We need a propulsion unit for our crop-spraying multirotor: motor, speed controller and arm mount in one, one unit per arm. Our customers are spraying contractors who fly all season and pay for their own repairs. A mechanic with hex keys should be able to change a motor or a controller beside the field, without soldering. It has to live with rain, chemical mist, dust and 40 °C days, and the electronics must stay dry. Plan on 1,500 a year, mid-priced.

Each unit lifts 7 kg in hover and pulls 150 N at full throttle on our 32 inch propeller, which turns at about 2,800 rpm in hover. It runs on the 48 V, twelve-cell pack, 28 A steady and 60 A in bursts, at 110 rpm per volt. Keep it under 1.25 kg without leads, 110 mm tall and 105 mm wide, with no more than 110 mm from the propeller axis to where the arm tube comes out. The propeller's seat must be at least 45 mm above the tube's centre line, so the blades clear the arm.

The arm is a 40 mm carbon tube with a 4 mm hole straight down through it, 22.5 mm from the end. Power and throttle leads run inside it and end in an XT90 and a servo plug (1 to 2 ms pulse). Propellers bolt on with four M3 on a 20 mm circle or four M4 on 23 mm, over a 10 mm pilot. The nozzle bracket hangs underneath on two M3 screws 28 mm apart. We have CNC mills and lathes, a small press, welding and an assembly room. Outside we can get castings, mouldings, sheet work, grinding, heat treatment, coating, coil winding and circuit boards.

---

**What the propeller asks of the motor**

A 32 inch propeller sweeps 0.519 m². Hovering at 7 kg (68.7 N) takes 68.7^1.5 / √(2 × 1.225 × 0.519) = 505 W in ideal air. With a propeller efficiency of 0.75 that is 670 W, or 2.3 N m at 2,800 rpm. Torque grows with thrust, so 150 N asks 5.0 N m, at 2,800 × √(150/68.7) = 4,140 rpm.

At 110 rpm/V the motor gives 9.55/110 = 0.087 N m per amp: 2.4 N m at 28 A and 5.2 N m at 60 A. That is only 4% over the need. Full thrust at 4,140 rpm takes 38 V plus about 2 V of winding drop, which a tired 44 V pack still gives.

The thrust bends the arm with 150 N × 97 mm = 14.6 N m at the clamp's mouth. I also allow 5 N m of tilting moment from the propeller in gusts.

**Fitting three things into 110 mm of height**

| Choice | Taken | Alternative, and why it loses |
|---|---|---|
| Drive | Propeller bolted to an outrunner's bell | Fast motor with reducer: gears, seals and grease for the contractor to look after |
| Motor shape | Stator 83 across, 18 high | 60 across needs 18 × (83/60)² = 34 high for the same torque; the unit grows from 97 to 114 mm |
| Tube clamp | Beside motor and pod | Tube under the motor: a 44 mm barrel replaces the 20 mm mount, 121 mm in all |
| Controller | Round board in a pod below | Board in the arm tube: an 80 mm disc's area becomes a strip about 34 × 148 mm, shut in carbon without cooling |
| Protection | Open motor, sealed pod | Sealed motor: its copper loses the air stream that cools it |

From below come the pod (31 mm), a 20 mm mount and the motor. The mount's 3 mm deck divides the wet motor from the dry pod.

**110 rpm/V from whole turns**

I choose 36 slots and 42 poles. With 14 poles each pole would carry three times the flux, and the steel ring round the magnets would need 5.7 mm of wall instead of 1.9 for the same flux density.

Each phase has 12 coils of 5 turns, in delta. With 76 µWb a pole (a 5 × 18 mm magnet at about 0.85 T), 60 × 0.933 × 76 µWb × 21 × 0.955 = 0.085 V s/rad, or 112 rpm/V. Four turns would give 140 and six 93. Three turns in star give 108, but the thicker bundle for the same copper doesn't fit between slot root and tooth shoes.

A phase is 3.3 m of 1.18 mm² copper, 0.048 Ω. In delta the loss is I² × 0.032 Ω: 25 W at 28 A and 115 W at 60 A, cold. The higher one is for bursts only.

Two inlets of 30 × 5 mm in the base, in line with the arm, let air in and water out. Apart from two 3 mm drains the base's hub is shut, so air has to rise through the slots. Ten radial blades in the cap throw it out through three slits in the rim, whichever way the bell turns. The cap's top is closed against rain.

**Keeping thrust and torque apart**

Torque goes from magnets through ring and cap to the propeller screws, so the shaft carries only thrust and bending. Thrust pulls the shaft's head up, and a washer on its lower end presses the lower bearing against a step in the base. With 40 N of spring preload that bearing sees 190 N along its axis.

The bearings stand 23.5 mm apart, so the 5 N m moment puts 5/0.0235 = 213 N on each. The lower one then has an equivalent static load of 0.6 × 213 + 0.5 × 190 = 223 N, against a rating of about 1.4 kN for a 6901. The moment bends the 12 mm shaft at 30 MPa.

The bearing seats are 0.02 mm tight. Aluminium outgrows steel by that much after a rise of about 70 K, so retaining compound backs up the fit. The stator core is bonded over about 3,300 mm²: 5.2 N m / 29 mm / 3,300 mm² = 0.05 MPa.

**Holding the arm**

The clamp is one piece with the mount, so there is no cap to lose in a field. A 2 mm slit parts it into two halves, drawn together by four M4 bolts into tapped lower lugs. At 1.2 N m each bolt pulls about 1.2/(0.2 × 0.004) = 1,500 N. The tube sits 45.5 mm deep, and the 4 mm hole takes a short blind rivet from above and another from below against twisting (neither is in the model yet), which leave the middle of the tube open for leads and plugs. The neck measures at least 44 × 20 mm round the leads' 28 × 12 mm port: 150 N × 50 mm and the gusts' 5 N m bend it at 5 MPa.

**A dry pod that sheds heat**

Six transistors hang under the board, 0.8 mm over a plinth in the pod's floor, with gap filler between. At 60 A each loses an estimated 4.5 W through about 5 K/W, so it runs 23 K over the floor. Twelve ribs, 3 mm deep, face the open air.

O-rings seal the spigot (22% squeeze), the cover screws and the motor's pilot (20%). Leads pass through grommets, the motor screws have sealing washers, and a membrane lets the pod breathe. The mount seats on the pod's four bosses and stands 0.2 mm clear of its rim, so the screw O-rings always get their full squeeze.

**Pieces and processes at 1,500 a year**

Die casting would need tools for four aluminium pieces, and draft on faces that locate bearings and seals. I machine them from stock.

| Piece | Material | Process | What it asks of the shape |
|---|---|---|---|
| Arm mount | 6061-T6, anodised | Milled, bored, slit last | Rounded inner corners; the bore is made while the block is whole |
| Pod | 6061-T6, anodised | Turned, milled | Round outside, pockets with cutter radii |
| Motor base | 6061-T6, anodised | Turned, milled | Both bearing seats bored in one chucking |
| Rotor cap | 6061-T6, anodised | Turned, milled | Spigot and shaft bore in one chucking |
| Rotor ring | S235, painted | Turned from tube | Plain ring |
| Shaft | Stainless 420 | Turned, hardened, ground | Relief under the head for the wheel |
| Retaining washer | Stainless 303 | Turned | Bearing face cut first |
| Three windings | Enamelled copper | Wound on the core | One length per phase |
| Controller board | FR4, six layers | Etched, reflowed | 80 mm disc, notched for the bosses |

Bought: stator core, 42 magnets, bearings, screws, seals, grommets, plugs and electronic components.

**Leads and plugs**

Two 4.5 mm supply leads and a thin throttle pair enter through the tube and a 28 × 12 mm port in the neck, with a tie behind the grommet to take any pull; the tie's head hangs below the port's edge and can't follow the leads through. A 12 mm hole would do for the leads, but it would stop the 22 × 10.4 mm XT90, and a new controller would need a soldering iron. The port's 5 mm corners clear the plug's by 0.3 mm. The leads' loops let the pod hang 45 mm below the mount. Three phase leads end in a 22 × 8.4 mm plug that passes the deck's 25 × 10 mm port, so the motor comes off whole.

**Assembly and repair**

1. Wind and varnish the core; press the bearings into the base; bond the core on.
2. Press the shaft into the cap and the ring onto it, bond the magnets, balance the bell, and fit it with washer and end screw.
3. Pass the phase plug through the deck and screw the motor down from inside the mount.
4. Fit the board in the pod, hang the pod, thread and tie the leads, and plug in the phases.
5. Close the pod with four M3 screws; fit the outer plugs.

To change a motor: the propeller's screws, four pod screws, one plug, four M4 screws.

To change a controller: the nozzle bracket's two screws, as it moves to the new pod, four pod screws, the phase plug, and the two plugs at the arm's inner end. The tie is cut and the grommet pulled out of the neck toward the pod. Pod and board, joined by the cured gap filler, then come away with their leads and plugs, which draw a cord through the arm behind them. The spare is the same set with its own grommet and a new tie; the cord draws it in, XT90 first.

**Check against the brief**

| Target | Verdict |
|---|---|
| 7 kg hover, 150 N peak | To be tested: 2.4 and 5.2 N m against 2.3 and 5.0. At a propeller efficiency of 0.7 they need 2.5 and 5.4 N m, and 28 and 60 A fall just short. As 110 rpm/V fixes the torque per amp, the buyer would then have to allow more amps or another propeller; that is still to be asked |
| 110 rpm/V at 48 V | 112 worked out; to be tested |
| 28 A steady, 60 A bursts, 40 °C | To be tested; how far the pod's floor and the windings rise over 40 °C air has yet to be worked out; the phase plug is rated 30 A, 60 A peak, with little to spare |
| Under 1.25 kg | About 1.07 kg estimated; to be weighed |
| 110 mm tall | Met: 97.2 over the propeller pilot |
| 105 mm wide | Met: 95 |
| 110 mm from axis to clamp mouth | Met: 97 |
| Propeller seat 45 mm over the tube | Met: 52 |
| Tube, propeller and bracket interfaces, plugs | Met: 40 mm bore with 4 mm holes 22.5 mm from the tube's end, M3 on 20 mm and M4 on 23 mm round a 10 mm pilot, two M3 28 mm apart, XT90 and servo plug; the bracket has to leave the vent between its screws open |
| Motor change without soldering | Met: the 22 × 8.4 mm phase plug passes the deck's 25 × 10 mm port |
| Controller change without soldering | Met: pod, board, leads and plugs are changed as one, and the 22 × 10.4 mm XT90 passes the neck's 28 × 12 mm port |
| Dry electronics | To be tested |
| Flying all season | Not shown: the lower bearing reckons at (2.9 kN/0.4 kN)³ = 380 million turns, 1,500 h at full thrust in gusts, but wear in dust and mist needs an endurance run |
| Mid-priced | Not costed; pieces and assembly have to be priced before release |

Weak spots that remain: the motor is open, and grit or dried chemical can enter its 0.5 mm air gap. A rotor that jams in flight can bring the sprayer down on someone, so before release a motor has to run through dust and spray mist, with pauses for it to dry, without binding. If it binds, the inlets need screens or the gap must grow. New bearings mean warming the base to free the compound. The clamp's slit halves need a load test before release, because a unit that tears off can hit someone: as is usual for aircraft, they mustn't stay bent after 150 N with the gusts' 5 N m on top, nor break at 1.5 times both, 225 N and 7.5 N m. If they fail they must be made thicker, at some cost in weight. The windings are reckoned as solid 1.2 mm wire; the real bundle of strands needs more room, and a first winding has to prove that it fits the slots; if not, it needs less copper, and its loss a new sum. The controller's firmware is a separate job; until it is written, the answer to the 1 to 2 ms pulse isn't shown.

design.py (build123d, millimetres) builds the pieces and their assembly, and ends with product, the parts list, where each made piece names the folder of its shop programs. Its other words: bodies: what moves as one, the first standing still; joins: how the copies of a body hold; joints: a tree, each at 0 in the pose drawn; flexible: thin and springy; cables: drawn only; order: each copy with the way it comes from, and how far; show: about six seconds of the product at work; stands: false if it is held, hung or bolted down; mounted: what a wall, door or bench holds; part_of: the larger machine; in_place: wound, tied or threaded where it sits; carries: the load of its use; yearly: how many are made in a year; spec: the ratings, loads, sizes and flows of such a product; drives: what moves each axis; tools: tool points with their payload. Part 1 of 2:

FILE: design.py
"""Outrunner motor, arm mount and speed controller of a farm multirotor."""

from math import acos, asin, atan2, cos, degrees, hypot, radians, sin, sqrt

from build123d import *


# The unit's own frame: z along the rotor axis from the ribbed cover to the propeller, the arm toward -x.
LEAD_IN = 0.4
BREAK = 0.3
CLEARANCE = {3: 3.4, 4: 4.5, 5: 5.3}
PITCH = {3: 0.5, 4: 0.7, 5: 0.8}
DIAGONALS = (45, 135, 225, 315)

# Pod: a cup whose floor is the ribbed cover
POD_D, POD_H, POD_CHAMFER, POD_EDGE = 95, 31, 3, 0.6
RIBS, RIB_W, POCKET_DEPTH, POCKET_R, POCKET_CORNER, POCKET_FILLET = 12, 1.5, 3, 43.2, 1.8, 0.5
COVER_HUB_R, RECESS_D, COVER_BOSS_D = 11.5, 16, 7.5
SHORT_POCKETS = {2: (17, 3), 9: (23, 6)}  # pocket number: inner radius, inner corner
COVER_PCD, COVER_SCREW_L, COVER_HEAD_D = 80, 35, 6
NOZZLE_X, NOZZLE_Y, NOZZLE_THREAD = -22, 14, 5  # two M3 for a spray nozzle bracket
VENT_HOLE_D, VENT_BOSS_D = 6, 8.5
SPARE_HOLES = ((4.5, -17.5), (4.5, 11.5))
SPARE_DEPTH = 5.5  # blind, so that the pod stays shut
POD_BORE, POD_ROOM, POD_FLOOR, BOSS_D, BOSS_R, BOSS_BLEND = 90, 89.5, 4.5, 10, 41, 3.5
PLINTH_L, PLINTH_W, PLINTH_TOP, PLINTH_CORNER = 56, 42, 8, 10
POST_D, POST_X, POST_Y, POST_THREAD = 7, 13.5, 32, 5.3
SEAL_BORE, SEAL_CORD, SEAL_GROOVE_D, SEAL_GROOVE_W, SEAL_Z = 89.7, 1, 91.5, 1.4, 28.9  # squeezed 22%
LEDGE_DEPTH, RIM_GAP = 4, 0.2  # the mount seats on the four bosses only, and stands clear of the rim
FACE_SEAL_CORD, FACE_SEAT_DEPTH = 1.5, 1.2  # O-rings round the cover screws and the motor's pilot, squeezed 20%
SCREW_SEAL_BORE, SCREW_SEAT_D = 3, 6.4

# Arm mount: its origin is where the tube axis meets the rotor axis
MOUNT_D, MOUNT_H, NECK_BLEND = 93, 20, 20
TUBE_D, BARREL_D, BARREL_BLEND = 40, 44, 1.5  # bore H7 for a 40 mm carbon arm tube
MOUTH_X, BORE_END_X, END_WALL, END_CHAMFER, SLIT_W = -97, -51.5, 2, 1.5, 2
LUG_XS, LUG_Y, LUG_D, LUG_BLEND, CLAMP_BOLT_L = (-90, -63), 24.5, 8.5, 4.5, 22
RIVET_X, RIVET_D, SPOT_D, SPOT_DEPTH = -74, 4, 7.5, 0.5
WINDOW_PITCH, WINDOW_L, WINDOW_W, WINDOW_CORNER = 22, 10, 27, 3.5
SPIGOT_D, SPIGOT_H, MOUNT_BORE, DECK_T, COVER_THREAD = POD_BORE - 0.06, LEDGE_DEPTH + RIM_GAP, 87, 3, 9
NECK_L, NECK_W, NECK_CORNER = 28, 12, 5  # the supply plug passes this port in the neck, so the controller changes with its leads on
GROMMET_SQUEEZE, PILOT_SEAT_D = 0.2, 31.8
PORT_L, PORT_W, PORT_CORNER = 25, 10, 3.2  # the phase plug passes this port in the deck, so the motor comes off whole
WELL_D, WELL_DEPTH, WELL_BOSS_D, WELL_FLOOR = 18, 7.5, 32, 1.5  # the deck is shut under the shaft's end
BONDED_SEAL_D, BONDED_SEAL_T = 7, 1

# Motor base: its origin is on the face that lies on the deck
MOTOR_D, RED_H = 92, 7.5
RED_BORE, FLOOR_T = 87, 1.5
INLET_X, INLET_W, INLET_H, INLET_CORNER = 20, 30, 5, 4  # two openings in line with the arm let air in and water out
PILOT_D, PILOT_H, PILOT_PLAY, COLUMN_D, COLUMN_TOP = 28, 3, 0.04, 30, 29.5
DRAIN_X, DRAIN_D = 23.5, 3  # from the hub's hollow into each inlet
MOTOR_PCD, MOTOR_SCREW_L, HUB_FLOOR = 40, 10, 7
SEAT_BORE, SEAT_PLAY, SEAT_SHOULDER_D = 54, 0.04, 59.2
DOWEL_D, DOWEL_L, DOWEL_R, DOWEL_IN_BASE = 3, 6, 26, 4.5
SHAFT_D, BEARING_D, BEARING_W, INNER_RING_D, STEP_BORE = 12, 24, 6, 15.8, 21.5  # two 6901
BEARING_SEAT_D = BEARING_D - 0.02  # N7 grips to 89 C, and retaining compound holds the rings to 175 C

# Stator, 36 slots; the sizes are the steel's, and the epoxy coat lies on the slot walls and both ends
STATOR_D, STATOR_BORE, STACK_H, SLOTS, EPOXY = 83, 58, 18, 36, 0.25
TOOTH_W, ROOT_R, SHOE_R, SLOT_MOUTH, SLOT_CORNER = 2.8, 31.5, 40.3, 1.8, 0.3
KEY_D, KEY_H, KEY_PLAY = 6.4, 0.8, 0.1
WIRE_D = 1.2  # six strands of 0.5 in hand, drawn as one wire of their section
TURNS, TURN_PITCH, FIRST_TURN_R, VARNISH = 5, 1.28, 33.4, 0.03
CROSSOVER_DROP, KINK_R = 0.5, 1.2  # from one coil to its neighbour the wire arches under the coil's head
LINK_R, LINK_DROPS, LINK_SLEEVE_D = 31, {"A": 0.85, "B": 2.55, "C": 4.25}, 1.6  # under the yoke each phase has a level of its own
TAIL_DROP, TAIL_BOW, CORNER_PITCH, SPLICE_D, SPLICE_L = 4.25, 2, 9, 4, 14  # the phases' ends meet in pairs and go down through the deck
WINDING = "AabBCcaABbcC" * 3
FIRST_TOOTH = 95

# Rotor, 42 poles
ROTOR_GAP, RING_H = 0.5, 20
CAP_H, SLITS, SLIT_H, SLIT_PITCH, FIRST_SLIT = 10.5, 3, 1, 2, 4.5
SLIT_DEPTH = 4.5  # the grooves in the rim break into the fan, and are its outlets
POLES, AIR_GAP, MAGNET_T, MAGNET_W, BOND_LINE = 42, 0.5, 2, 5, 0.1
COMB_H, COMB_PLAY = 4, 0.1  # the cap's spigot goes on as teeth between the magnets
CAP_BORE, CAP_PRESS, COLLAR_D, COLLAR_BORE = 85, 0.08, 34, 31
BLADES, BLADE_W, BLADE_Z, BLADE_CORNER = 10, 2, 2.5, 3.2
PUTTY_T, PUTTY_H, PUTTY_ANGLE = 1.2, 3, 14  # size and place are found on the balancing machine
PROP_BOSS_D, PROP_BOSS_H, PROP_PILOT_D, PROP_PILOT_H = 32, 3.5, 10, 4
PROP_HOLES = ((3, 20, 0, 7), (4, 23, 45, 8))  # propeller face, four M3 on 20 and four M4 on 23: thread, circle, first angle, depth
HEAD_D, HEAD_H, SHAFT_THREAD, RELIEF_W, RELIEF_D = 14.5, 2, 12, 1.5, 11.5
SHAFT_PRESS = 0.045  # about u6 in H7: the seat alone keeps the bell square, also when the aluminium is hot
JOURNAL_D = SHAFT_D - 0.01  # g6: the upper inner ring slides under its spring
WASHER_D, WASHER_BORE, WAVES, WAVE_T, WAVE_FREE, WAVE_FITTED = 16, 12.2, 3, 0.3, 0.75, 0.5  # 40 N of preload, and solid after 0.2 more
SHIM_T = 0.5  # picked in steps of 0.1, to give the wave washer its fitted height
RETAINER_D, RETAINER_T, END_SCREW_L = 15.5, 4, 12

# Speed controller
BOARD_D, BOARD_T, BOARD_NOTCH, BOARD_HOLE_D, BOARD_SCREW_L = 80, 1.6, 12, 3.2, 6
FET_W, FET_L, FET_H, FET_PITCH, FET_Y = 9.9, 11.7, 2.3, 12, 11  # TOLL package
FILLER_L, FILLER_CORNER, FILLER_GAP = 36, 2, 0.8  # the gap filler joins the drains' copper to the plinth
CAN_D, CAN_H, CAN_X, CAN_Y, BRIDGE_CAN_X, BRIDGE_CAN_Y = 10, 12.5, 26, 15.5, 17.5, -23.5
SOCKET_W, SOCKET_H, SOCKET_L, SOCKET_BACK, SOCKET_DEPTH, SOCKET_WALL, POLE_PITCH, PLUG_L = 22, 8.4, 16, 3, 7, 0.8, 7, 9
TERMINAL_D, PLUS_X, MINUS_X, SUPPLY_Y, SIGNAL_X, SIGNAL_Y = 3.2, -22, -30, -5, -35, 3  # solder holes of the leads
POWER_D, SIGNAL_D, SLEEVE_D, SLEEVE_L = 4.5, 1.3, 6, 18
PHASE_D, VENT_D, VENT_T, FLANGE = 3.5, 9.5, 0.3, 1
POWER_Y, POWER_DROP, SIGNAL_PITCH, SIGNAL_RISE = 2.8, 1, 2.5, 3.8  # places of the leads in the neck grommet
LOOP_R, LOOP_SPACING, LOOP_LOW, LOOP_HIGH = 14, 5, 34, 39.5  # service loop of the supply leads
SIGNAL_LOOP_R, SIGNAL_LOOP_Y, SIGNAL_LOOP_LOW, PHASE_BEND = 8, -11.5, 28, 11  # service loops of the other leads
TIE_W, TIE_T, TIE_HEAD = 2.5, 1, 4
XT90_W, XT90_H, XT90_L, XT90_DEPTH, XT90_PITCH, SERVO_PITCH, SERVO_L = 22, 10.4, 29, 11, 11, 2.54, 14

# Sizes that follow
LEDGE_Z = POD_H - LEDGE_DEPTH
TUBE_Z = POD_H + RIM_GAP + MOUNT_H / 2
BASE_Z = TUBE_Z + MOUNT_H / 2
PILOT_DEPTH, DOWEL_DEPTH = PILOT_H + BREAK, DOWEL_L - DOWEL_IN_BASE + BREAK
NECK_X = -sqrt((MOUNT_BORE / 2) ** 2 - (NECK_L / 2 + FLANGE) ** 2)
TIE_X = NECK_X + FLANGE + TIE_W
STACK_FOOT = RED_H + ROTOR_GAP
SEAT_FOOT, CORE_H = STACK_FOOT - EPOXY, STACK_H + 2 * EPOXY
RING_Z, CORE_Z = BASE_Z + STACK_FOOT, BASE_Z + SEAT_FOOT
CAP_Z = RING_Z + RING_H
MAGNET_STOP = STACK_H - RING_H
CAP_FOOT = MAGNET_STOP - COMB_H
CAP_CEILING = FIRST_SLIT + (SLITS - 1) * SLIT_PITCH + SLIT_H
RING_BORE = STATOR_D + 2 * (AIR_GAP + MAGNET_T + BOND_LINE)
SHIM_Z = BASE_Z + COLUMN_TOP + WAVE_FITTED
HUB_FACE = SHIM_Z + SHIM_T - CAP_Z
PROP_FACE = CAP_H + PROP_BOSS_H
JOURNAL_L = CAP_Z + HUB_FACE - BASE_Z
HEAD_TOP = CAP_Z + PROP_FACE - BASE_Z
KEY_R = STATOR_BORE / 2 + KEY_D / 2 - KEY_H
COIL_Y = TOOTH_W / 2 + EPOXY + VARNISH + WIRE_D / 2
LINK_LEAD = degrees(asin(KINK_R / (LINK_R + KINK_R)))
PORT_Y = hypot(FIRST_TURN_R, COIL_Y)
SPLICE_Z = BASE_Z + FLOOR_T + BREAK - SPLICE_L
FET_Z = PLINTH_TOP + FILLER_GAP
BOARD_Z = FET_Z + FET_H
BOARD_TOP = BOARD_Z + BOARD_T


def polar(r, angle, across=0):
    a = radians(angle)
    return r * cos(a) - across * sin(a), r * sin(a) + across * cos(a)


def corners(x, y):
    return [(x, y), (-x, y), (-x, -y), (x, -y)]


def drilled_depth(d, thread):
    """A blind hole runs on past its thread, to give the tap room."""
    return thread + 1.6 * PITCH[d]


def tooth_angle(tooth):
    return FIRST_TOOTH + tooth * 360 / SLOTS


COVER_SCREWS = [polar(COVER_PCD / 2, a) for a in DIAGONALS]
MOTOR_SCREWS = [polar(MOTOR_PCD / 2, a) for a in DIAGONALS]
DOWEL_AT = polar(DOWEL_R, DIAGONALS[2])
NOZZLE_HOLES = [(NOZZLE_X, NOZZLE_Y), (NOZZLE_X, -NOZZLE_Y)]
LUGS = [(x, y) for x in LUG_XS for y in (-LUG_Y, LUG_Y)]
POSTS = corners(POST_X, POST_Y)
CANS = [*corners(CAN_X, CAN_Y), (BRIDGE_CAN_X, BRIDGE_CAN_Y), (-BRIDGE_CAN_X, BRIDGE_CAN_Y)]
FETS = [(k * FET_PITCH, y) for k in (1, 0, -1) for y in (-FET_Y, FET_Y)]  # high and low side of phases A, B and C
NECK_LEADS = [(-POWER_DROP, s * POWER_Y, POWER_D) for s in (1, -1)] + [(SIGNAL_RISE, s * SIGNAL_PITCH / 2, SIGNAL_D) for s in (1, -1)]
DRAINS = [(DRAIN_X, 0), (-DRAIN_X, 0)]
SUPPLY_HOLES = [(PLUS_X, SUPPLY_Y), (MINUS_X, SUPPLY_Y)]
DELTA_CORNERS = [(k * CORNER_PITCH, PORT_Y) for k in (1, 0, -1)]


# ---------------------------------------------------------------- the winding's way, from the core's lower face


def raised(point, z):
    return Vector(point.X, point.Y, z)


def angle_of(point):
    return degrees(atan2(point.Y, point.X))


def bends(points, r):
    """Where a wire through these points begins and ends the bend at each inner one."""
    found = []
    for before, here, after in zip(points, points[1:], points[2:]):
        back, on = (before - here).normalized(), (after - here).normalized()
        reach = r * sqrt((1 + back.dot(on)) / (1 - back.dot(on)))
        found += [here + back * reach, here + on * reach]
    return found


def phase_coils(phase):
    """The legs of a phase's twelve coils, as they are wound: out along one tooth, and back the other way round along its neighbour."""
    teeth, coils = [k for k in range(SLOTS) if WINDING[k].upper() == phase], []
    radii = [FIRST_TURN_R + k * TURN_PITCH / 2 for k in range(2 * TURNS)]
    for n, tooth in enumerate(teeth):
        side = -COIL_Y if WINDING[tooth] == WINDING[teeth[0]] else COIL_Y
        coils.append([Vector(*polar(r, tooth_angle(tooth), side * (-1) ** k)) for k, r in enumerate(radii[::(-1) ** n])])
    return coils


def phase_links(phase):
    """The legs between which a phase runs from one pair of coils to the next."""
    coils = phase_coils(phase)
    return [(one[-1], other[0]) for one, other in zip(coils[1::2], coils[2::2])]


def link_span(start, end):
    return (angle_of(end) - angle_of(start)) % 360 - 2 * LINK_LEAD


def link_end(leg, z, side):
    """From a leg down to the link's level, inward, and onto the link's circle."""
    inward = Vector(*polar((LINK_R + KINK_R) * cos(radians(LINK_LEAD)), angle_of(leg)), z)
    return [*bends([raised(leg, CORE_H), raised(leg, z), inward], KINK_R), inward, Vector(*polar(LINK_R, angle_of(leg) + side * LINK_LEAD), z)]


def tail(leg):
    """From a phase's first or last leg to its corner of the delta, and down through the deck; the farthest go round the nearer ones."""
    end = SPLICE_Z - CORE_Z
    if abs(leg.X) < WIRE_D:
        return [raised(leg, end)]
    side, far = leg.X / abs(leg.X), abs(leg.X) > 2 * CORNER_PITCH
    corner = Vector(side * CORNER_PITCH, PORT_Y + (TURN_PITCH if far else -TURN_PITCH) / 2)
    bow = [Vector(*polar(PORT_Y + TAIL_BOW, 90 - side * 2.5 * 360 / SLOTS))] if far else []
    run = [raised(point, -TAIL_DROP) for point in (leg, *bow, corner)]
    return [*bends([leg, *run, raised(corner, end)], KINK_R), raised(corner, end)]


def winding_way(phase):
    """The ends of the straights and bends of one unbroken phase; it starts upward."""
    coils, level = phase_coils(phase), -LINK_DROPS[phase]
    points = tail(coils[0][0])[::-1]
    for n, (legs, following) in enumerate(zip(coils, [*coils[1:], None])):
        for k, pair in enumerate(zip(legs, legs[1:])):
            points += [raised(leg, 0 if k % 2 else CORE_H) for leg in pair]
        if not following:
            points += tail(legs[-1])
        elif n % 2:
            points += link_end(legs[-1], level, 1) + link_end(following[0], level, -1)[::-1]
        else:
            points += [raised(leg, -CROSSOVER_DROP) for leg in (legs[-1], following[0])]
    return points


def winding_path(phase):
    points, heading = winding_way(phase), Vector(0, 0, 1)
    with BuildLine() as path:
        for a, b in zip(points, points[1:]):
            straight = (b - a).normalized().dot(heading) > 0.9999
            heading = (Line(a, b) if straight else TangentArc(a, b, tangent=heading)) % 1
    return path.wire()


# ---------------------------------------------------------------- outlines


def radius_of(vertex):
    return hypot(vertex.X, vertex.Y)


def kinks(sketch):
    """The corners of a sketch, without the points where its edges run on smoothly."""
    ends, found = [(e.position_at(t), e.tangent_at(t)) for e in sketch.edges() for t in (0, 1)], []
    for vertex in sketch.vertices():
        one, other = [tangent for point, tangent in ends if (point - Vector(vertex)).length < 1e-4]
        if abs(one.dot(other)) < 0.999:
            found.append(vertex)
    return found


def half_section(*points):
    """The outline of a turned piece from (radius, z) or (radius, z, chamfer)."""
    outline = []
    for before, here, after in zip(points[-1:] + points[:-1], points, points[1:] + points[:1]):
        corner = Vector(here[:2])
        outline += [corner + (Vector(p[:2]) - corner).normalized() * here[2] for p in (before, after)] if here[2:] else [corner]
    with BuildSketch(Plane.XZ) as section:
        with BuildLine():
            Polyline(*outline, close=True)
        make_face()
    return section.sketch


def sectors(inner_r, outer_r, count, spoke_w, corner, first_spoke=0):
    """The rounded openings between spokes."""
    with BuildSketch() as openings:
        Circle(outer_r)
        Circle(inner_r, mode=Mode.SUBTRACT)
        with PolarLocations(0, count, first_spoke):
            Rectangle(outer_r + 1, spoke_w, align=(Align.MIN, Align.CENTER), mode=Mode.SUBTRACT)
        fillet(kinks(openings), corner)
    return openings.sketch


def cover_pocket(number):
    inner_r, inner_corner = SHORT_POCKETS.get(number, (COVER_HUB_R, POCKET_CORNER))
    with BuildSketch() as pocket:
        Polygon((0, 0), polar(POD_D, number * 360 / RIBS), polar(POD_D, (number + 1) * 360 / RIBS), align=None)
        Circle(POCKET_R, mode=Mode.INTERSECT)
        Circle(inner_r, mode=Mode.SUBTRACT)
        for rib in (number, number + 1):
            Rectangle(POD_D, RIB_W, rotation=rib * 360 / RIBS, mode=Mode.SUBTRACT)
        with Locations(*COVER_SCREWS, *NOZZLE_HOLES):
            Circle(COVER_BOSS_D / 2, mode=Mode.SUBTRACT)
        with Locations((NOZZLE_X, 0)):
            Circle(VENT_BOSS_D / 2, mode=Mode.SUBTRACT)
        fillet([v for v in kinks(pocket) if radius_of(v) < inner_r + 0.1], inner_corner)
        fillet(kinks(pocket), POCKET_CORNER)
    return pocket.sketch


def bossed_room(d):
    """A round room with the four bosses of the cover screws."""
    with BuildSketch() as room:
        Circle(d / 2)
        with PolarLocations(BOSS_R, 4, DIAGONALS[0]):
            Circle(BOSS_D / 2, mode=Mode.SUBTRACT)
        fillet(kinks(room), BOSS_BLEND)
    return room.sketch


def plinth_outline():
    with BuildSketch() as plinth:
        RectangleRounded(PLINTH_L, PLINTH_W, PLINTH_CORNER)
    return plinth.sketch


def mount_outline():
    with BuildSketch() as plate:
        Circle(MOUNT_D / 2)
        Rectangle(LUG_D - MOUTH_X, BARREL_D, align=(Align.MAX, Align.CENTER))
        fillet([v for v in kinks(plate) if v.X > MOUTH_X], NECK_BLEND)
        with Locations(*LUGS):
            Circle(LUG_D / 2)
        fillet([v for v in kinks(plate) if v.X > MOUTH_X], LUG_BLEND)
        with Locations((MOUTH_X, 0)):
            Rectangle(MOUNT_D, MOUNT_D, align=(Align.MAX, Align.CENTER), mode=Mode.SUBTRACT)
    return plate.sketch


def clamp_windows():
    with BuildSketch() as windows:
        with Locations((RIVET_X, 0)), GridLocations(WINDOW_PITCH, 0, 2, 1):
            RectangleRounded(WINDOW_L, WINDOW_W, WINDOW_CORNER)
    return windows.sketch


def port_outline(grown=0):
    with BuildSketch() as port:
        with Locations((0, PORT_Y)):
            RectangleRounded(PORT_L + 2 * grown, PORT_W + 2 * grown, PORT_CORNER + grown)
    return port.sketch


def base_inlets():
    with BuildSketch() as inlets:
        with PolarLocations(INLET_X, 2):
            RectangleRounded(MOTOR_D / 2 - INLET_X + INLET_CORNER, INLET_W, INLET_CORNER, align=(Align.MIN, Align.CENTER))
    return inlets.sketch


def fan_rooms():
    return sectors(COLLAR_D / 2, CAP_BORE / 2, BLADES, BLADE_W, BLADE_CORNER, 180 / BLADES)


def core_outline():
    """The stator's section over its epoxy coat."""
    half, flank, mouth = 180 / SLOTS, -TOOTH_W / 2 - EPOXY, SLOT_MOUTH / 2 - EPOXY
    neck = polar(SHOE_R - EPOXY, half, flank)
    side = [polar(ROOT_R + EPOXY, half, flank), neck, (neck[0], mouth), (STATOR_D / 2 + 1, mouth)]
    with BuildSketch() as slot:
        Polygon(*[(x, -y) for x, y in side], *side[::-1], align=None)
        fillet(slot.vertices(), SLOT_CORNER)
    with BuildSketch() as core:
        Circle(STATOR_D / 2)
        Circle(STATOR_BORE / 2, mode=Mode.SUBTRACT)
        with Locations((KEY_R, 0)):
            Circle(KEY_D / 2)
        with PolarLocations(0, SLOTS, tooth_angle(0.5)):
            add(slot.sketch, mode=Mode.SUBTRACT)
    return core.sketch


# ---------------------------------------------------------------- made pieces


def make_pod():
    bore_r, ledge = POD_BORE / 2, LEDGE_Z
    groove_low, groove_high = SEAL_Z - SEAL_GROOVE_W / 2, SEAL_Z + SEAL_GROOVE_W / 2
    with BuildPart() as pod:
        revolve(half_section(
            (0, 0), (POD_D / 2, 0, POD_CHAMFER), (POD_D / 2, POD_H, POD_EDGE), (bore_r, POD_H, LEAD_IN),
            (bore_r, groove_high), (SEAL_GROOVE_D / 2, groove_high), (SEAL_GROOVE_D / 2, groove_low), (bore_r, groove_low),
            (bore_r, ledge), (0, ledge)), Axis.Z)
        # cooling ribs
        with BuildPart(mode=Mode.SUBTRACT) as pockets:
            with BuildSketch():
                add([cover_pocket(number) for number in range(RIBS)])
                Circle(RECESS_D / 2)
            extrude(amount=POCKET_DEPTH)
            fillet(pockets.edges().group_by(Axis.Z)[-1], POCKET_FILLET)
        # the controller's room, with the plinth under the transistors and the board's posts
        extrude(Pos(Z=POD_FLOOR) * bossed_room(POD_ROOM), ledge - POD_FLOOR, dir=(0, 0, 1), mode=Mode.SUBTRACT)
        extrude(Pos(Z=POD_FLOOR) * plinth_outline(), PLINTH_TOP - POD_FLOOR)
        with BuildSketch(Plane.XY.offset(POD_FLOOR)), Locations(*POSTS):
            Circle(POST_D / 2)
        extrude(amount=BOARD_Z - POD_FLOOR)
        with Locations(*[(x, y, BOARD_Z) for x, y in POSTS]):
            Hole(3 / 2, POST_THREAD)
            Hole((3 - PITCH[3]) / 2, drilled_depth(3, POST_THREAD))
        # holes in the cover
        for points, depth in ((COVER_SCREWS, POD_H), (SPARE_HOLES, SPARE_DEPTH)):
            with Locations(*[Pos(x, y) * Rot(X=180) for x, y in points]):
                CounterSinkHole(CLEARANCE[3] / 2, COVER_HEAD_D / 2, depth, counter_sink_angle=90)
        with Locations(*[(x, y, ledge) for x, y in COVER_SCREWS]):
            Hole(SCREW_SEAT_D / 2, FACE_SEAT_DEPTH)
        with Locations((NOZZLE_X, 0)):
            Hole(VENT_HOLE_D / 2)
        with Locations(*NOZZLE_HOLES):
            Hole(3 / 2, NOZZLE_THREAD)
            Hole((3 - PITCH[3]) / 2, drilled_depth(3, NOZZLE_THREAD))
    return pod.part


def make_arm_mount():
    top, foot = MOUNT_H / 2, -MOUNT_H / 2 - SPIGOT_H
    mouth = Plane.YZ.offset(MOUTH_X)
    with BuildPart() as mount:
        extrude(mount_outline(), top, both=True)
        revolve(half_section((0, foot), (SPIGOT_D / 2, foot, LEAD_IN), (SPIGOT_D / 2, -top), (0, -top)), Axis.Z)
        # the barrel, blended into the plate and chamfered at its closed end
        with BuildSketch(mouth) as barrel:
            Circle(BARREL_D / 2)
            Rectangle(BARREL_D - 1, MOUNT_H)
            fillet([v for v in barrel.vertices() if abs(abs(v.Y) - top) < 0.01 and radius_of(v) < BARREL_D / 2 + 0.01], BARREL_BLEND)
            Rectangle(BARREL_D - 2, 2 * BARREL_D, mode=Mode.INTERSECT)
        extrude(amount=BORE_END_X - MOUTH_X)
        with BuildSketch() as end:
            with Locations((BORE_END_X, 0)):
                Rectangle(END_WALL, BARREL_D / 2, align=Align.MIN)
            chamfer(end.vertices().group_by(Axis.X)[-1].sort_by(Axis.Y)[-1], END_CHAMFER)
        revolve(axis=Axis.X)
        extrude(Pos(Z=foot) * bossed_room(MOUNT_BORE), top - DECK_T - foot, dir=(0, 0, 1), mode=Mode.SUBTRACT)
        # tube bore, cable way and slit
        with BuildSketch(mouth):
            Circle(TUBE_D / 2)
            Rectangle(MOUNT_D, SLIT_W)
        extrude(amount=BORE_END_X - MOUTH_X, mode=Mode.SUBTRACT)
        with Locations(Pos(X=MOUTH_X) * Rot(Y=-90)):
            CounterSinkHole(NECK_CORNER, TUBE_D / 2 + LEAD_IN, -MOUTH_X - COVER_PCD / 2, counter_sink_angle=90)
        # the neck is drilled first, and its port then milled out through the tube bore
        with BuildSketch(mouth):
            RectangleRounded(NECK_L, NECK_W, NECK_CORNER)
        extrude(amount=-MOUTH_X - COVER_PCD / 2, mode=Mode.SUBTRACT)
        extrude(clamp_windows(), BARREL_D, both=True, mode=Mode.SUBTRACT)
        with Locations(Pos(RIVET_X, 0, BARREL_D / 2), Pos(RIVET_X, 0, -BARREL_D / 2) * Rot(X=180)):
            CounterBoreHole(RIVET_D / 2, SPOT_D / 2, SPOT_DEPTH, BARREL_D / 2)
        # the bolts pass through the upper lugs and screw into the lower ones
        with Locations(*LUGS):
            Hole(4 / 2)
        with Locations(*[(x, y, top) for x, y in (*LUGS, *MOTOR_SCREWS)]):
            Hole(CLEARANCE[4] / 2, top)
        # the deck parts the open motor from the sealed pod: pilot hole, well and dowel hole are blind
        with Locations((0, 0, top)):
            Cylinder(WELL_BOSS_D / 2, WELL_DEPTH + WELL_FLOOR, align=(Align.CENTER, Align.CENTER, Align.MAX))
            CounterBoreHole(WELL_D / 2, PILOT_D / 2, PILOT_DEPTH, WELL_DEPTH)
            Hole(PILOT_SEAT_D / 2, FACE_SEAT_DEPTH)
        seat_edges = [e for e in mount.edges().filter_by(GeomType.CIRCLE) if e.arc_center == Vector(0, 0, top - FACE_SEAT_DEPTH)]
        chamfer(min(seat_edges, key=lambda e: e.radius), BREAK)
        with Locations((*DOWEL_AT, top)):
            Hole((DOWEL_D + 0.1) / 2, DOWEL_DEPTH)
        extrude(Pos(Z=top) * port_outline(), DECK_T, dir=(0, 0, -1), mode=Mode.SUBTRACT)
        with Locations(*[(x, y, foot) for x, y in COVER_SCREWS]):
            Hole(3 / 2, COVER_THREAD)
            Hole((3 - PITCH[3]) / 2, drilled_depth(3, COVER_THREAD))
    return mount.part


def make_motor_base():
    seat_r, seat_top, pilot_r = (STATOR_BORE - SEAT_PLAY) / 2, SEAT_FOOT + CORE_H, (PILOT_D - PILOT_PLAY) / 2
    with BuildPart() as base:
        revolve(half_section(
            (BEARING_SEAT_D / 2, -PILOT_H, LEAD_IN), (pilot_r, -PILOT_H, LEAD_IN), (pilot_r, 0), (MOTOR_D / 2, 0), (MOTOR_D / 2, RED_H, BREAK),
            (RED_BORE / 2, RED_H), (RED_BORE / 2, FLOOR_T), (SEAT_SHOULDER_D / 2, FLOOR_T), (SEAT_SHOULDER_D / 2, SEAT_FOOT),
            (seat_r, SEAT_FOOT), (seat_r, seat_top, LEAD_IN), (SEAT_BORE / 2, seat_top), (SEAT_BORE / 2, HUB_FLOOR),
            (COLUMN_D / 2, HUB_FLOOR), (COLUMN_D / 2, COLUMN_TOP, LEAD_IN), (BEARING_SEAT_D / 2, COLUMN_TOP, LEAD_IN),
            (BEARING_SEAT_D / 2, COLUMN_TOP - BEARING_W), (STEP_BORE / 2, COLUMN_TOP - BEARING_W), (STEP_BORE / 2, BEARING_W), (BEARING_SEAT_D / 2, BEARING_W)), Axis.Z)
        # the inlets go through rim and floor down to the deck; the hub is shut, so the air has to rise through the slots
        extrude(base_inlets(), INLET_H, dir=(0, 0, 1), mode=Mode.SUBTRACT)
        with Locations(*DRAINS):
            Hole(DRAIN_D / 2)
        extrude(port_outline(FLANGE + BREAK), FLOOR_T + BREAK, dir=(0, 0, 1), mode=Mode.SUBTRACT)
        with BuildSketch(Plane.XY.offset(SEAT_FOOT)), Locations((KEY_R, 0)):
            Circle((KEY_D + KEY_PLAY) / 2)
        extrude(amount=seat_top - SEAT_FOOT, mode=Mode.SUBTRACT)
        with Locations(*MOTOR_SCREWS):
            Hole(4 / 2)
        with Locations(DOWEL_AT):
            Hole(DOWEL_D / 2, DOWEL_IN_BASE + 1)
    return base.part


def make_rotor_ring():
    with BuildPart() as ring:
        revolve(half_section((RING_BORE / 2, 0), (MOTOR_D / 2, 0, BREAK), (MOTOR_D / 2, RING_H, BREAK), (RING_BORE / 2, RING_H, BREAK)), Axis.Z)
    return ring.part


def make_rotor_cap():
    rim_r, spigot_r, foot = MOTOR_D / 2, (RING_BORE + CAP_PRESS) / 2, CAP_FOOT
    with BuildPart() as cap:
        revolve(half_section(
            (SHAFT_D / 2, HUB_FACE), (COLLAR_BORE / 2, HUB_FACE), (COLLAR_BORE / 2, foot, BREAK), (COLLAR_D / 2, foot), (COLLAR_D / 2, BLADE_Z),
            (CAP_BORE / 2, BLADE_Z), (CAP_BORE / 2, foot), (spigot_r, foot, LEAD_IN), (spigot_r, 0), (rim_r, 0), (rim_r, CAP_H),
            (PROP_BOSS_D / 2, CAP_H), (PROP_BOSS_D / 2, PROP_FACE, LEAD_IN), (HEAD_D / 2 + 0.1, PROP_FACE),
            (HEAD_D / 2 + 0.1, PROP_FACE - HEAD_H), (SHAFT_D / 2, PROP_FACE - HEAD_H, BREAK)), Axis.Z)
        # the top is shut against rain; radial blades throw the air out through the rim, whichever way the bell turns
        with BuildSketch(Plane.XZ), Locations(*[(rim_r, FIRST_SLIT + k * SLIT_PITCH) for k in range(SLITS)]):
            Rectangle(2 * SLIT_DEPTH, SLIT_H, align=(Align.CENTER, Align.MIN))
        revolve(axis=Axis.Z, mode=Mode.SUBTRACT)
        extrude(Pos(Z=BLADE_Z) * fan_rooms(), CAP_CEILING - BLADE_Z, dir=(0, 0, 1), mode=Mode.SUBTRACT)
        # a notch for each magnet sets its pitch and height, and keys the ring to the cap
        with BuildSketch(Plane.XY.offset(foot)), PolarLocations(CAP_BORE / 2, POLES):
            Rectangle(2 * MAGNET_T, MAGNET_W + COMB_PLAY)
        extrude(amount=COMB_H, mode=Mode.SUBTRACT)
        for d, circle, first, thread in PROP_HOLES:
            with Locations((0, 0, PROP_FACE)), PolarLocations(circle / 2, 4, first):
                Hole(d / 2, thread)
                Hole((d - PITCH[d]) / 2, drilled_depth(d, thread))
    return cap.part


def make_shaft():
    """A ground cone leads from the journal up to the seat, so that it widens the cap's bore and doesn't shave it."""
    r, seat_r, neck_r = JOURNAL_D / 2, (SHAFT_D + SHAFT_PRESS) / 2, RELIEF_D / 2
    head, tip = HEAD_TOP - HEAD_H, HEAD_TOP + PROP_PILOT_H
    with BuildPart() as shaft:
        revolve(half_section(
            (0, 0), (r, 0, LEAD_IN), (r, JOURNAL_L), (seat_r, JOURNAL_L + LEAD_IN),
            (seat_r, head - RELIEF_W), (neck_r, head - RELIEF_W), (neck_r, head), (HEAD_D / 2, head), (HEAD_D / 2, HEAD_TOP - BREAK, BREAK),
            (PROP_PILOT_D / 2, HEAD_TOP - BREAK), (PROP_PILOT_D / 2, tip, LEAD_IN), (0, tip)), Axis.Z)
        Hole(5 / 2, SHAFT_THREAD)
        Hole((5 - PITCH[5]) / 2, drilled_depth(5, SHAFT_THREAD))
    return shaft.part


def make_retaining_washer():
    """The end screw draws it against the shaft's end, and not through the bearings; the lower inner ring rests on it."""
    with BuildPart() as washer:
        revolve(half_section((CLEARANCE[5] / 2, 0), (RETAINER_D / 2, 0), (RETAINER_D / 2, RETAINER_T, BREAK), (CLEARANCE[5] / 2, RETAINER_T)), Axis.Z)
    return washer.part


def make_phase_winding(phase):
    with BuildPart() as winding:
        with BuildSketch(Plane(winding_way(phase)[0])):
            Circle(WIRE_D / 2)
        sweep(path=winding_path(phase), clean=False)
    return winding.part


def make_phase_winding_a():
    return make_phase_winding("A")


def make_phase_winding_b():
    return make_phase_winding("B")


def make_phase_winding_c():
    return make_phase_winding("C")


def board_outline():
    with BuildSketch() as outline:
        Circle(BOARD_D / 2)
        with PolarLocations(BOSS_R, 4, DIAGONALS[0]):
            Circle(BOARD_NOTCH / 2, mode=Mode.SUBTRACT)
    return outline.sketch


def make_controller_board():
    with BuildPart() as board:
        extrude(board_outline(), BOARD_T, dir=(0, 0, 1))
        with Locations(*POSTS):
            Hole(BOARD_HOLE_D / 2)
        with Locations(*SUPPLY_HOLES, *[(k * POLE_PITCH, 0) for k in (1, 0, -1)]):
            Hole(TERMINAL_D / 2)
    return board.part


# ---------------------------------------------------------------- bought parts


def socket_screw(d, length, head, key, socket_depth):
    """head: its outline from the shank to the edge of its top face."""
    top = head[-1][1]
    with BuildPart() as screw:
        revolve(half_section((0, -length), (d / 2, -length, 0.12 * d), *head, (0, top)), Axis.Z)
        with BuildSketch(Plane.XY.offset(top)):
            RegularPolygon(key / 2, 6, major_radius=False)
        extrude(amount=-socket_depth, mode=Mode.SUBTRACT)
    return screw.part


def make_cap_screw(length):
    return socket_screw(4, length, [(2, 0), (3.5, 0), (3.5, 4, 0.4)], 3, 2.2)


def make_cover_screw():
    return socket_screw(3, COVER_SCREW_L, [(1.5, -1.5), (COVER_HEAD_D / 2, 0)], 2, 1.4)


def make_button_screw(d, length, key):
    return socket_screw(d, length, [(d / 2, 0), (0.95 * d, 0), (0.95 * d, 0.08 * d), (0.86 * d, 0.22 * d), (0.64 * d, 0.42 * d), (0.42 * d, 0.55 * d)], key, 0.33 * d)


def bush(outer_d, bore, height):
    with BuildPart() as ring:
        with BuildSketch():
            Circle(outer_d / 2)
            if bore:
                Circle(bore / 2, mode=Mode.SUBTRACT)
        extrude(amount=height)
    return ring.part


def make_stator_core():
    with BuildPart() as core:
        extrude(core_outline(), CORE_H, dir=(0, 0, 1))
    return core.part


def make_link_sleeve(angle):
    with BuildPart() as sleeve:
        with BuildSketch(Plane.XZ), Locations((LINK_R, 0)):
            Circle(LINK_SLEEVE_D / 2)
            Circle(WIRE_D / 2 + VARNISH, mode=Mode.SUBTRACT)
        revolve(axis=Axis.Z, revolution_arc=angle)
    return sleeve.part


def make_splice_sleeve():
    """Shrunk over two phase ends from above the deck, and over their solder joint with a lead inside the pod."""
    with BuildPart() as sleeve:
        with BuildSketch():
            Circle(SPLICE_D / 2)
            SlotCenterToCenter(TURN_PITCH, WIRE_D + 2 * VARNISH, mode=Mode.SUBTRACT)
        extrude(amount=SPLICE_L)
    return sleeve.part


def make_wave_washer():
    """At its free height, about its middle plane."""
    stations = 12
    with BuildPart(mode=Mode.PRIVATE) as wave:
        for k in range(stations + 1):
            rise = (WAVE_FREE - WAVE_T) / 2 * sin(radians(360 * k / stations))
            with BuildSketch(Plane.XZ.rotated((0, 0, 360 / WAVES * k / stations))), Locations((WASHER_BORE / 2, rise)):
                Rectangle((WASHER_D - WASHER_BORE) / 2, WAVE_T, align=(Align.MIN, Align.CENTER))
        loft()
    with BuildPart() as washer:
        with PolarLocations(0, WAVES):
            add(wave.part)
    return washer.part


def make_balancing_putty():
    with BuildPart() as putty:
        revolve(half_section((CAP_BORE / 2, 0), (CAP_BORE / 2, PUTTY_H), (CAP_BORE / 2 - PUTTY_T, PUTTY_H, BREAK), (CAP_BORE / 2 - PUTTY_T, 0, BREAK)), Axis.Z, PUTTY_ANGLE)
    return putty.part


def make_magnet():
    with BuildPart() as magnet:
        with BuildSketch():
            with Locations((-RING_BORE / 2, 0)):
                Circle(RING_BORE / 2 - BOND_LINE)
                Circle(RING_BORE / 2 - BOND_LINE - MAGNET_T, mode=Mode.SUBTRACT)
            Rectangle(4 * MAGNET_T, MAGNET_W, mode=Mode.INTERSECT)
        extrude(amount=STACK_H)
    return magnet.part


def make_o_ring(bore, cord):
    with BuildPart() as ring:
        Torus((bore + cord) / 2, cord / 2)
    return ring.part


def make_neck_grommet():
    """It fills the port from z = 0 up, with a lip on each side; the port squeezes it onto its leads."""
    wall = NECK_X - BORE_END_X
    with BuildPart() as rubber:
        for grown, foot, height in ((FLANGE, -FLANGE, FLANGE), (GROMMET_SQUEEZE, 0, wall), (FLANGE, wall, FLANGE)):
            with BuildSketch(Plane.XY.offset(foot)):
                RectangleRounded(NECK_W + 2 * grown, NECK_L + 2 * grown, NECK_CORNER + grown)
            extrude(amount=height)
        for end in (0, -1):
            chamfer(rubber.edges().group_by(Axis.Z)[end], LEAD_IN)
        for x, y, d in NECK_LEADS:
            with Locations((x, y)):
                Hole(d / 2)
    return rubber.part


def make_deck_grommet():
    """It rides on the motor's leads; its head lies flush in the base's floor, and its lip snaps under the deck."""
    with BuildPart() as rubber:
        extrude(port_outline(FLANGE), FLOOR_T, dir=(0, 0, 1))
        extrude(port_outline(GROMMET_SQUEEZE), DECK_T, dir=(0, 0, -1))
        extrude(Pos(Z=-DECK_T) * port_outline(FLANGE / 2), FLANGE, dir=(0, 0, -1))
        chamfer(rubber.edges().group_by(Axis.Z)[0], FLANGE - BREAK)
        with Locations(*DELTA_CORNERS):
            Hole(SPLICE_D / 2)
    return rubber.part


def make_cable_tie():
    """Drawn tight round the four leads behind the neck grommet, it keeps a pull off their solder joints; its head hangs below the port's edge."""
    with BuildSketch() as bundle:
        Polygon((-POWER_DROP, POWER_Y), (-POWER_DROP, -POWER_Y), (SIGNAL_RISE - SIGNAL_D, 0), align=None)
        offset(amount=POWER_D / 2)
    with BuildPart() as tie:
        with BuildSketch():
            add(bundle.sketch)
            offset(amount=TIE_T)
            with Locations((-POWER_DROP - POWER_D / 2 - TIE_T / 2, 0)):
                Rectangle(TIE_HEAD, TIE_HEAD, align=(Align.MAX, Align.CENTER))
            add(bundle.sketch, mode=Mode.SUBTRACT)
        extrude(amount=TIE_W)
    return tie.part


def make_transistor():
    """The soldered face is z = 0 and the body hangs below; the leads point to +y."""
    with BuildPart() as fet:
        Box(FET_W, FET_L - 1.3, FET_H, align=(Align.CENTER, Align.CENTER, Align.MAX))
        Box(FET_W - 0.2, FET_L / 2, 0.5, align=(Align.CENTER, Align.MAX, Align.MAX))
        with GridLocations(1.2, 0, 8, 1):
            Box(0.8, FET_L / 2, 0.5, align=(Align.CENTER, Align.MIN, Align.MAX))
    return fet.part


def make_gap_filler():
    """From the board's underside down to the plinth, round the transistors and clear of the vent."""
    with BuildPart() as filler:
        with BuildSketch():
            RectangleRounded(FILLER_L, PLINTH_W, FILLER_CORNER)
            with Locations((NOZZLE_X, 0)):
                Circle(VENT_D / 2 + FILLER_GAP, mode=Mode.SUBTRACT)
        extrude(amount=PLINTH_TOP - BOARD_Z)
        with Locations(*FETS):
            Box(FET_W, FET_L, FET_H, align=(Align.CENTER, Align.CENTER, Align.MAX), mode=Mode.SUBTRACT)
    return filler.part


def make_capacitor():
    r = CAN_D / 2
    with BuildPart() as can:
        revolve(half_section((0, 0), (r, 0, 0.5), (r, 2), (r - 0.5, 2.7), (r, 3.4), (r, CAN_H, 0.5), (0, CAN_H)), Axis.Z)
    return can.part


def keyed_outline(width, height, inset=0):
    """A plug's section: two cut corners let it in one way only."""
    with BuildSketch() as outline:
        Rectangle(width - 2 * inset, height - 2 * inset)
        chamfer(outline.vertices().group_by(Axis.X)[-1], height / 4 - inset / 2)
    return outline.sketch


def make_phase_socket():
    """Its mouth is at z = 0, and faces +z."""
    with BuildPart() as socket:
        extrude(keyed_outline(SOCKET_W, SOCKET_H), SOCKET_L, dir=(0, 0, -1))
        extrude(keyed_outline(SOCKET_W, SOCKET_H, SOCKET_WALL), SOCKET_DEPTH, dir=(0, 0, -1), mode=Mode.SUBTRACT)
        with Locations((0, 0, -1)), GridLocations(POLE_PITCH, 0, 3, 1):
            Cylinder(PHASE_D / 2, SOCKET_DEPTH, align=(Align.CENTER, Align.CENTER, Align.MAX))
    return socket.part


def make_phase_plug():
    with BuildPart() as plug:
        extrude(keyed_outline(SOCKET_W, SOCKET_H), PLUG_L, dir=(0, 0, 1))
        extrude(keyed_outline(SOCKET_W, SOCKET_H, SOCKET_WALL), SOCKET_DEPTH - 0.5, dir=(0, 0, -1))
        with Locations((0, 0, -SOCKET_DEPTH)), GridLocations(POLE_PITCH, 0, 3, 1):
            Hole(PHASE_D / 2, SOCKET_DEPTH)
    return plug.part


def make_supply_plug():
    """The leads enter at z = 0."""
    with BuildPart() as plug:
        extrude(keyed_outline(XT90_W, XT90_H), XT90_L, dir=(0, 0, 1))
        extrude(Pos(Z=XT90_L) * keyed_outline(XT90_W, XT90_H, SOCKET_WALL), XT90_DEPTH, dir=(0, 0, -1), mode=Mode.SUBTRACT)
        with Locations((0, 0, XT90_L - 1)), GridLocations(XT90_PITCH, 0, 2, 1):
            Cylinder(POWER_D / 2, XT90_DEPTH, align=(Align.CENTER, Align.CENTER, Align.MAX))
    return plug.part


def make_signal_plug():
    with BuildPart() as plug:
        extrude(keyed_outline(3 * SERVO_PITCH, SERVO_PITCH), SERVO_L, dir=(0, 0, 1))
        with Locations((0, 0, SERVO_L)), GridLocations(SERVO_PITCH, 0, 3, 1):
            Box(1, 1, SERVO_L, mode=Mode.SUBTRACT)
    return plug.part


# ---------------------------------------------------------------- pose

DROOP = degrees(atan2(-LUG_XS[0], LUG_Y) - acos((POD_D - LUG_D) / 2 / hypot(LUG_XS[0], LUG_Y)))
POSE = Pos(Z=POD_D / 2) * Rot(Y=-DROOP) * Rot(X=-90)
FLIP = Rot(X=180)


def place(x=0, y=0, z=0):
    return POSE * Pos(x, y, z)


def at(x, y, z):
    return list(place(x, y, z).position)


def way(x, y, z):
    return list((place(x, y, z).position - POSE.position).normalized())


def through(*points):
    """Points of a cable, each with its direction, in the unit's frame."""
    return [["stator", at(*point), way(*direction)] for point, direction in points]


def lying(*points):
    return [["stator", list(point), list(Vector(direction).normalized())] for point, direction in points]


OUTWARD = (-1, 0, 0)
RED_SLEEVE = Plane((-115.5, 35, 14.5), z_dir=(-12, -5, -5.5))
BLACK_SLEEVE = Plane((-120.5, 42, 19.5), z_dir=(-7, -3, -7))
SUPPLY_PLUG = Plane((-168, 26, XT90_H / 2), x_dir=(0, 1, 0), z_dir=OUTWARD)
SIGNAL_PLUG = Plane((-185, 50, SERVO_PITCH / 2), x_dir=(0, 1, 0), z_dir=OUTWARD)
UP, DOWN = (0, 0, 1), (0, 0, -1)


def power_lead(side, in_clamp, sleeve):
    """From its hole in the board once round a service loop, over the phase leads, then through the neck and the clamp to the supply plug."""
    (x, y), r = SUPPLY_HOLES[side < 0], LOOP_R + LOOP_SPACING * (side < 0)
    cx, cy, z, climb = PLUS_X + LOOP_R, y + LOOP_R, TUBE_Z - POWER_DROP, (LOOP_HIGH - LOOP_LOW) / 2
    loop = [((x, y, BOARD_TOP), UP), ((x, y, LOOP_LOW - LOOP_R), UP), ((x, cy, LOOP_LOW), (0, 1, 0)), ((cx, cy + r, LOOP_LOW + climb), (1, 0, 0.1)),
            ((cx + r, cy, LOOP_HIGH), (0, -1, 0)), ((cx, cy - r, LOOP_HIGH), OUTWARD)]
    neck = [((TIE_X, side * POWER_Y, z), OUTWARD), ((BORE_END_X - FLANGE, side * POWER_Y, z), OUTWARD)]
    outside = [(sleeve.origin + sleeve.z_dir * s, sleeve.z_dir) for s in (0, SLEEVE_L)]
    return through(*loop, *neck, *in_clamp) + lying(*outside, (SUPPLY_PLUG.from_local_coords((-side * XT90_PITCH / 2, 0)), OUTWARD))


def signal_lead(side):
    z, y, pair = TUBE_Z + SIGNAL_RISE, side * SIGNAL_PITCH / 2, side * SIGNAL_D / 2
    cx, cy, r, low = SIGNAL_X + SIGNAL_LOOP_R, SIGNAL_LOOP_Y, SIGNAL_LOOP_R + y, SIGNAL_LOOP_LOW
    loop = [((cx - r, SIGNAL_Y, BOARD_TOP), UP), ((cx - r, SIGNAL_Y, low - SIGNAL_LOOP_R), UP), ((cx - r, SIGNAL_Y - SIGNAL_LOOP_R, low), (0, -1, 0)),
            ((cx - r, cy, low), (0, -1, 0.2)), ((cx, cy - r, (low + z) / 2), (1, 0, 0.8)), ((cx + r, cy, z - 2), (0, 1, 0.4)), ((cx, y, z), OUTWARD)]
    neck = [((TIE_X, y, z), OUTWARD), ((BORE_END_X - FLANGE, y, z), OUTWARD)]
    outside = [((-75, pair, 42), (-1, 0, -0.2)), ((MOUTH_X, pair - 1, 38), (-1, -0.2, -0.15)), ((-112, pair - 8, 36), (-1, -0.6, -0.1)), ((-130, pair - 13, 35), (-1, 0, 0))]
    return through(*loop, *neck, *outside) + lying((SIGNAL_PLUG.from_local_coords((side * SERVO_PITCH, 0)), OUTWARD))


def phase_lead(number):
    """From a corner of the delta across the pod, and in a slack loop to the phase plug."""
    (x, y), pole, r = DELTA_CORNERS[number], (1 - number) * POLE_PITCH, PHASE_BEND
    back, low, across = SOCKET_BACK - SOCKET_L - PLUG_L, BOARD_TOP + SOCKET_H / 2, (0, -1, 0)
    return through(((x, y, SPLICE_Z), DOWN), ((x, y - r, SPLICE_Z - r), across), ((pole, back + 2.5 * r, SPLICE_Z - r), across),
                   ((pole, back, low + 2 * r), across), ((pole, back - r, low + r), DOWN), ((pole, back, low), (0, 1, 0)))


def sleeved_links(first):
    """Where every second link begins, and its angle: a phase's links are long and short in turn."""
    links = [(phase, *link) for phase in LINK_DROPS for link in phase_links(phase)[first::2]]
    return [place(z=CORE_Z - LINK_DROPS[phase]) * Rot(Z=angle_of(start) + LINK_LEAD) for phase, start, _ in links], link_span(*links[0][1:])

if __name__ == "__main__":
    (long_links, long_angle), (short_links, short_angle) = sleeved_links(0), sleeved_links(1)
    long_sleeve, short_sleeve, splice_sleeve = make_link_sleeve(long_angle), make_link_sleeve(short_angle), make_splice_sleeve()
    north_magnet, south_magnet = make_magnet(), make_magnet()
    poles = [place(z=RING_Z) * Rot(Z=k * 360 / POLES) * Pos(X=RING_BORE / 2) for k in range(POLES)]
    outer_ring, inner_ring = bush(BEARING_D, INNER_RING_D + 0.4, BEARING_W), bush(INNER_RING_D, SHAFT_D, BEARING_W)
    clamp_bolt, motor_screw, cover_screw = make_cap_screw(CLAMP_BOLT_L), make_cap_screw(MOTOR_SCREW_L), make_cover_screw()
    board_screw, transistor, capacitor = make_button_screw(3, BOARD_SCREW_L, 2), make_transistor(), make_capacitor()
    sleeve = bush(SLEEVE_D, POWER_D, SLEEVE_L)
    screw_seal, bonded_seal = make_o_ring(SCREW_SEAL_BORE, FACE_SEAL_CORD), bush(BONDED_SEAL_D, CLEARANCE[4], BONDED_SEAL_T)
    bearing_zs = (BASE_Z, BASE_Z + COLUMN_TOP - BEARING_W)
    socket_mouth = place(0, SOCKET_BACK - SOCKET_L, BOARD_TOP + SOCKET_H / 2) * Rot(X=90)

    assembly = Compound(children=[
        place(z=TUBE_Z) * make_arm_mount(),  # Arm mount-1
        *[place(x, y, BASE_Z) * clamp_bolt for x, y in LUGS],  # Clamp bolt
        place(NECK_X, 0, TUBE_Z) * Rot(Y=-90) * make_neck_grommet(),  # Neck grommet-1
        place(TIE_X, 0, TUBE_Z) * Rot(Y=-90) * make_cable_tie(),  # Cable tie-1
        place(z=BASE_Z) * make_deck_grommet(),  # Deck grommet-1
        place(z=BASE_Z - FACE_SEAT_DEPTH / 2) * make_o_ring(PILOT_D, FACE_SEAL_CORD),  # Pilot O-ring-1
        place() * make_pod(),  # Pod-1
        place(z=SEAL_Z) * make_o_ring(SEAL_BORE, SEAL_CORD),  # O-ring-1
        *[place(x, y, LEDGE_Z - FACE_SEAT_DEPTH / 2) * screw_seal for x, y in COVER_SCREWS],  # Boss O-ring
        *[place(x, y) * FLIP * cover_screw for x, y in COVER_SCREWS],  # Cover screw
        place(NOZZLE_X, 0, PLINTH_TOP) * bush(VENT_D, 0, VENT_T),  # Vent membrane-1
        place(z=BOARD_Z) * make_gap_filler(),  # Gap filler-1
        place(z=BOARD_Z) * make_controller_board(),  # Controller board-1
        *[place(x, y, BOARD_Z) * transistor for x, y in FETS],  # Transistor
        *[place(x, y, BOARD_TOP) * capacitor for x, y in CANS],  # Capacitor
        *[place(x, y, BOARD_TOP) * board_screw for x, y in POSTS],  # Board screw
        socket_mouth * make_phase_socket(),  # Phase socket-1
        socket_mouth * make_phase_plug(),  # Phase plug-1
        place(z=BASE_Z) * make_motor_base(),  # Motor base-1
        place(*DOWEL_AT, BASE_Z + DOWEL_IN_BASE - DOWEL_L) * bush(DOWEL_D, 0, DOWEL_L),  # Dowel-1
        *[place(x, y, BASE_Z - DECK_T) * FLIP * bonded_seal for x, y in MOTOR_SCREWS],  # Sealing washer
        *[place(x, y, BASE_Z - DECK_T - BONDED_SEAL_T) * FLIP * motor_screw for x, y in MOTOR_SCREWS],  # Motor screw
        *[place(z=z) * outer_ring for z in bearing_zs],  # Bearing outer ring
        place(z=CORE_Z) * make_stator_core(),  # Stator core-1
        place(z=CORE_Z) * make_phase_winding_a(),  # Phase winding A-1
        place(z=CORE_Z) * make_phase_winding_b(),  # Phase winding B-1
        place(z=CORE_Z) * make_phase_winding_c(),  # Phase winding C-1
        *[link * long_sleeve for link in long_links],  # Long link sleeve
        *[link * short_sleeve for link in short_links],  # Short link sleeve
        *[place(x, y, SPLICE_Z) * Rot(Z=90 if x else 0) * splice_sleeve for x, y in DELTA_CORNERS],  # Splice sleeve
        *[place(z=z) * inner_ring for z in bearing_zs],  # Bearing inner ring
        place(z=SHIM_Z - WAVE_FITTED / 2) * make_wave_washer(),  # Wave washer-1
        place(z=SHIM_Z) * bush(WASHER_D, WASHER_BORE, SHIM_T),  # Shim-1
        place(z=BASE_Z) * make_shaft(),  # Shaft-1
        place(z=BASE_Z - RETAINER_T) * make_retaining_washer(),  # Retaining washer-1
        place(z=BASE_Z - RETAINER_T) * FLIP * make_button_screw(5, END_SCREW_L, 3),  # End screw-1
        place(z=CAP_Z) * make_rotor_cap(),  # Rotor cap-1
        place(z=RING_Z) * make_rotor_ring(),  # Rotor ring-1
        *[pole * north_magnet for pole in poles[::2]],  # Rotor magnet north
        *[pole * south_magnet for pole in poles[1::2]],  # Rotor magnet south
        place(z=CAP_Z + BLADE_Z - PUTTY_H) * make_balancing_putty(),  # Balancing putty-1
        RED_SLEEVE.location * sleeve,  # Red sleeve-1
        BLACK_SLEEVE.location * sleeve,  # Black sleeve-1
        SUPPLY_PLUG.location * make_supply_plug(),  # Supply plug-1
        SIGNAL_PLUG.location * make_signal_plug(),  # Signal plug-1
    ])


# ---------------------------------------------------------------- product


def copies(piece, count):
    return [f"{piece}-{k + 1}" for k in range(count)]


def put(names, direction=UP, travel=40):
    return {"put": [names] if isinstance(names, str) else names, "from": way(*direction), "travel": travel}


ALUMINIUM, BLACK_ANODISED = "aluminium 6061-T6", "#2e2b2e anodised aluminium"
MAGNETS = copies("Rotor magnet north", POLES // 2) + copies("Rotor magnet south", POLES // 2)
WINDINGS = [f"Phase winding {phase}-1" for phase in LINK_DROPS]
LINK_SLEEVES = [copies("Long link sleeve", 9)[3 * k:3 * k + 3] + copies("Short link sleeve", 6)[2 * k:2 * k + 2] for k in range(3)]  # by phases
CAPACITORS, SPLICES = copies("Capacitor", len(CANS)), copies("Splice sleeve", 3)

# 60 turns a phase in delta, 21 pole pairs, 76 uWb a pole and a winding factor of 0.933 give 110 rpm/V within 2%, or 0.087 N m/A.
KV, VOLTS, RATED_AMPS, PEAK_AMPS, PEAK_THRUST = 110, 48, 28, 60, 150
TORQUE_PER_AMP = 9.55 / KV

product = {
    "name": "Drone propulsion unit",
    "yearly": 1500,
    "part_of": "agricultural multirotor drone",
    "pieces": {
        "Arm mount": {"folder": "arm_mount", "material": ALUMINIUM, "finish": BLACK_ANODISED},
        "Pod": {"folder": "pod", "material": ALUMINIUM, "finish": BLACK_ANODISED},
        "Motor base": {"folder": "motor_base", "material": ALUMINIUM, "finish": "#f0325a anodised aluminium"},
        "Rotor cap": {"folder": "rotor_cap", "material": ALUMINIUM, "finish": BLACK_ANODISED},
        "Rotor ring": {"folder": "rotor_ring", "material": "mild steel S235", "finish": "#302d32 paint"},
        "Shaft": {"folder": "shaft", "material": "stainless steel 420", "finish": "stainless steel"},
        "Retaining washer": {"folder": "retaining_washer", "material": "stainless steel 303", "finish": "stainless steel"},
        # Enamelled wire, soft only while a flyer winds it on the core; the wound core is dipped in varnish, baked, and tested at 500 V.
        **{f"Phase winding {phase}": {"folder": f"phase_winding_{phase.lower()}", "material": "copper", "finish": "copper", "flexible": True} for phase in LINK_DROPS},
        "Controller board": {"folder": "controller_board", "material": "FR4", "finish": "green plastic"},
        # Stamping houses sell the 8318 core as a finished pack.
        "Stator core": {"bought": f"stator core 8318, 36 slots, interlocked 0.2 mm silicon steel, slots and ends epoxy coated {EPOXY}", "finish": "#3f8a55 paint", "grams": 222},
        "Long link sleeve": {"bought": "silicone-coated glass sleeving 1.2 x 1.6, class H, 29 long", "material": "silicone", "finish": "#e8e0c8 rubber", "grams": 0.05},
        "Short link sleeve": {"bought": "silicone-coated glass sleeving 1.2 x 1.6, class H, 20 long", "material": "silicone", "finish": "#e8e0c8 rubber", "grams": 0.04},
        "Splice sleeve": {"bought": f"glue-lined heat-shrink sleeve {SPLICE_D} x {SPLICE_L}", "finish": "black rubber", "grams": 0.15},
        **{f"Rotor magnet {pole}": {"bought": f"arc magnet NdFeB N45SH 18 x 5 x 2, {pole} pole inside, nickel plated", "finish": "chrome", "grams": 1.35} for pole in ("north", "south")},
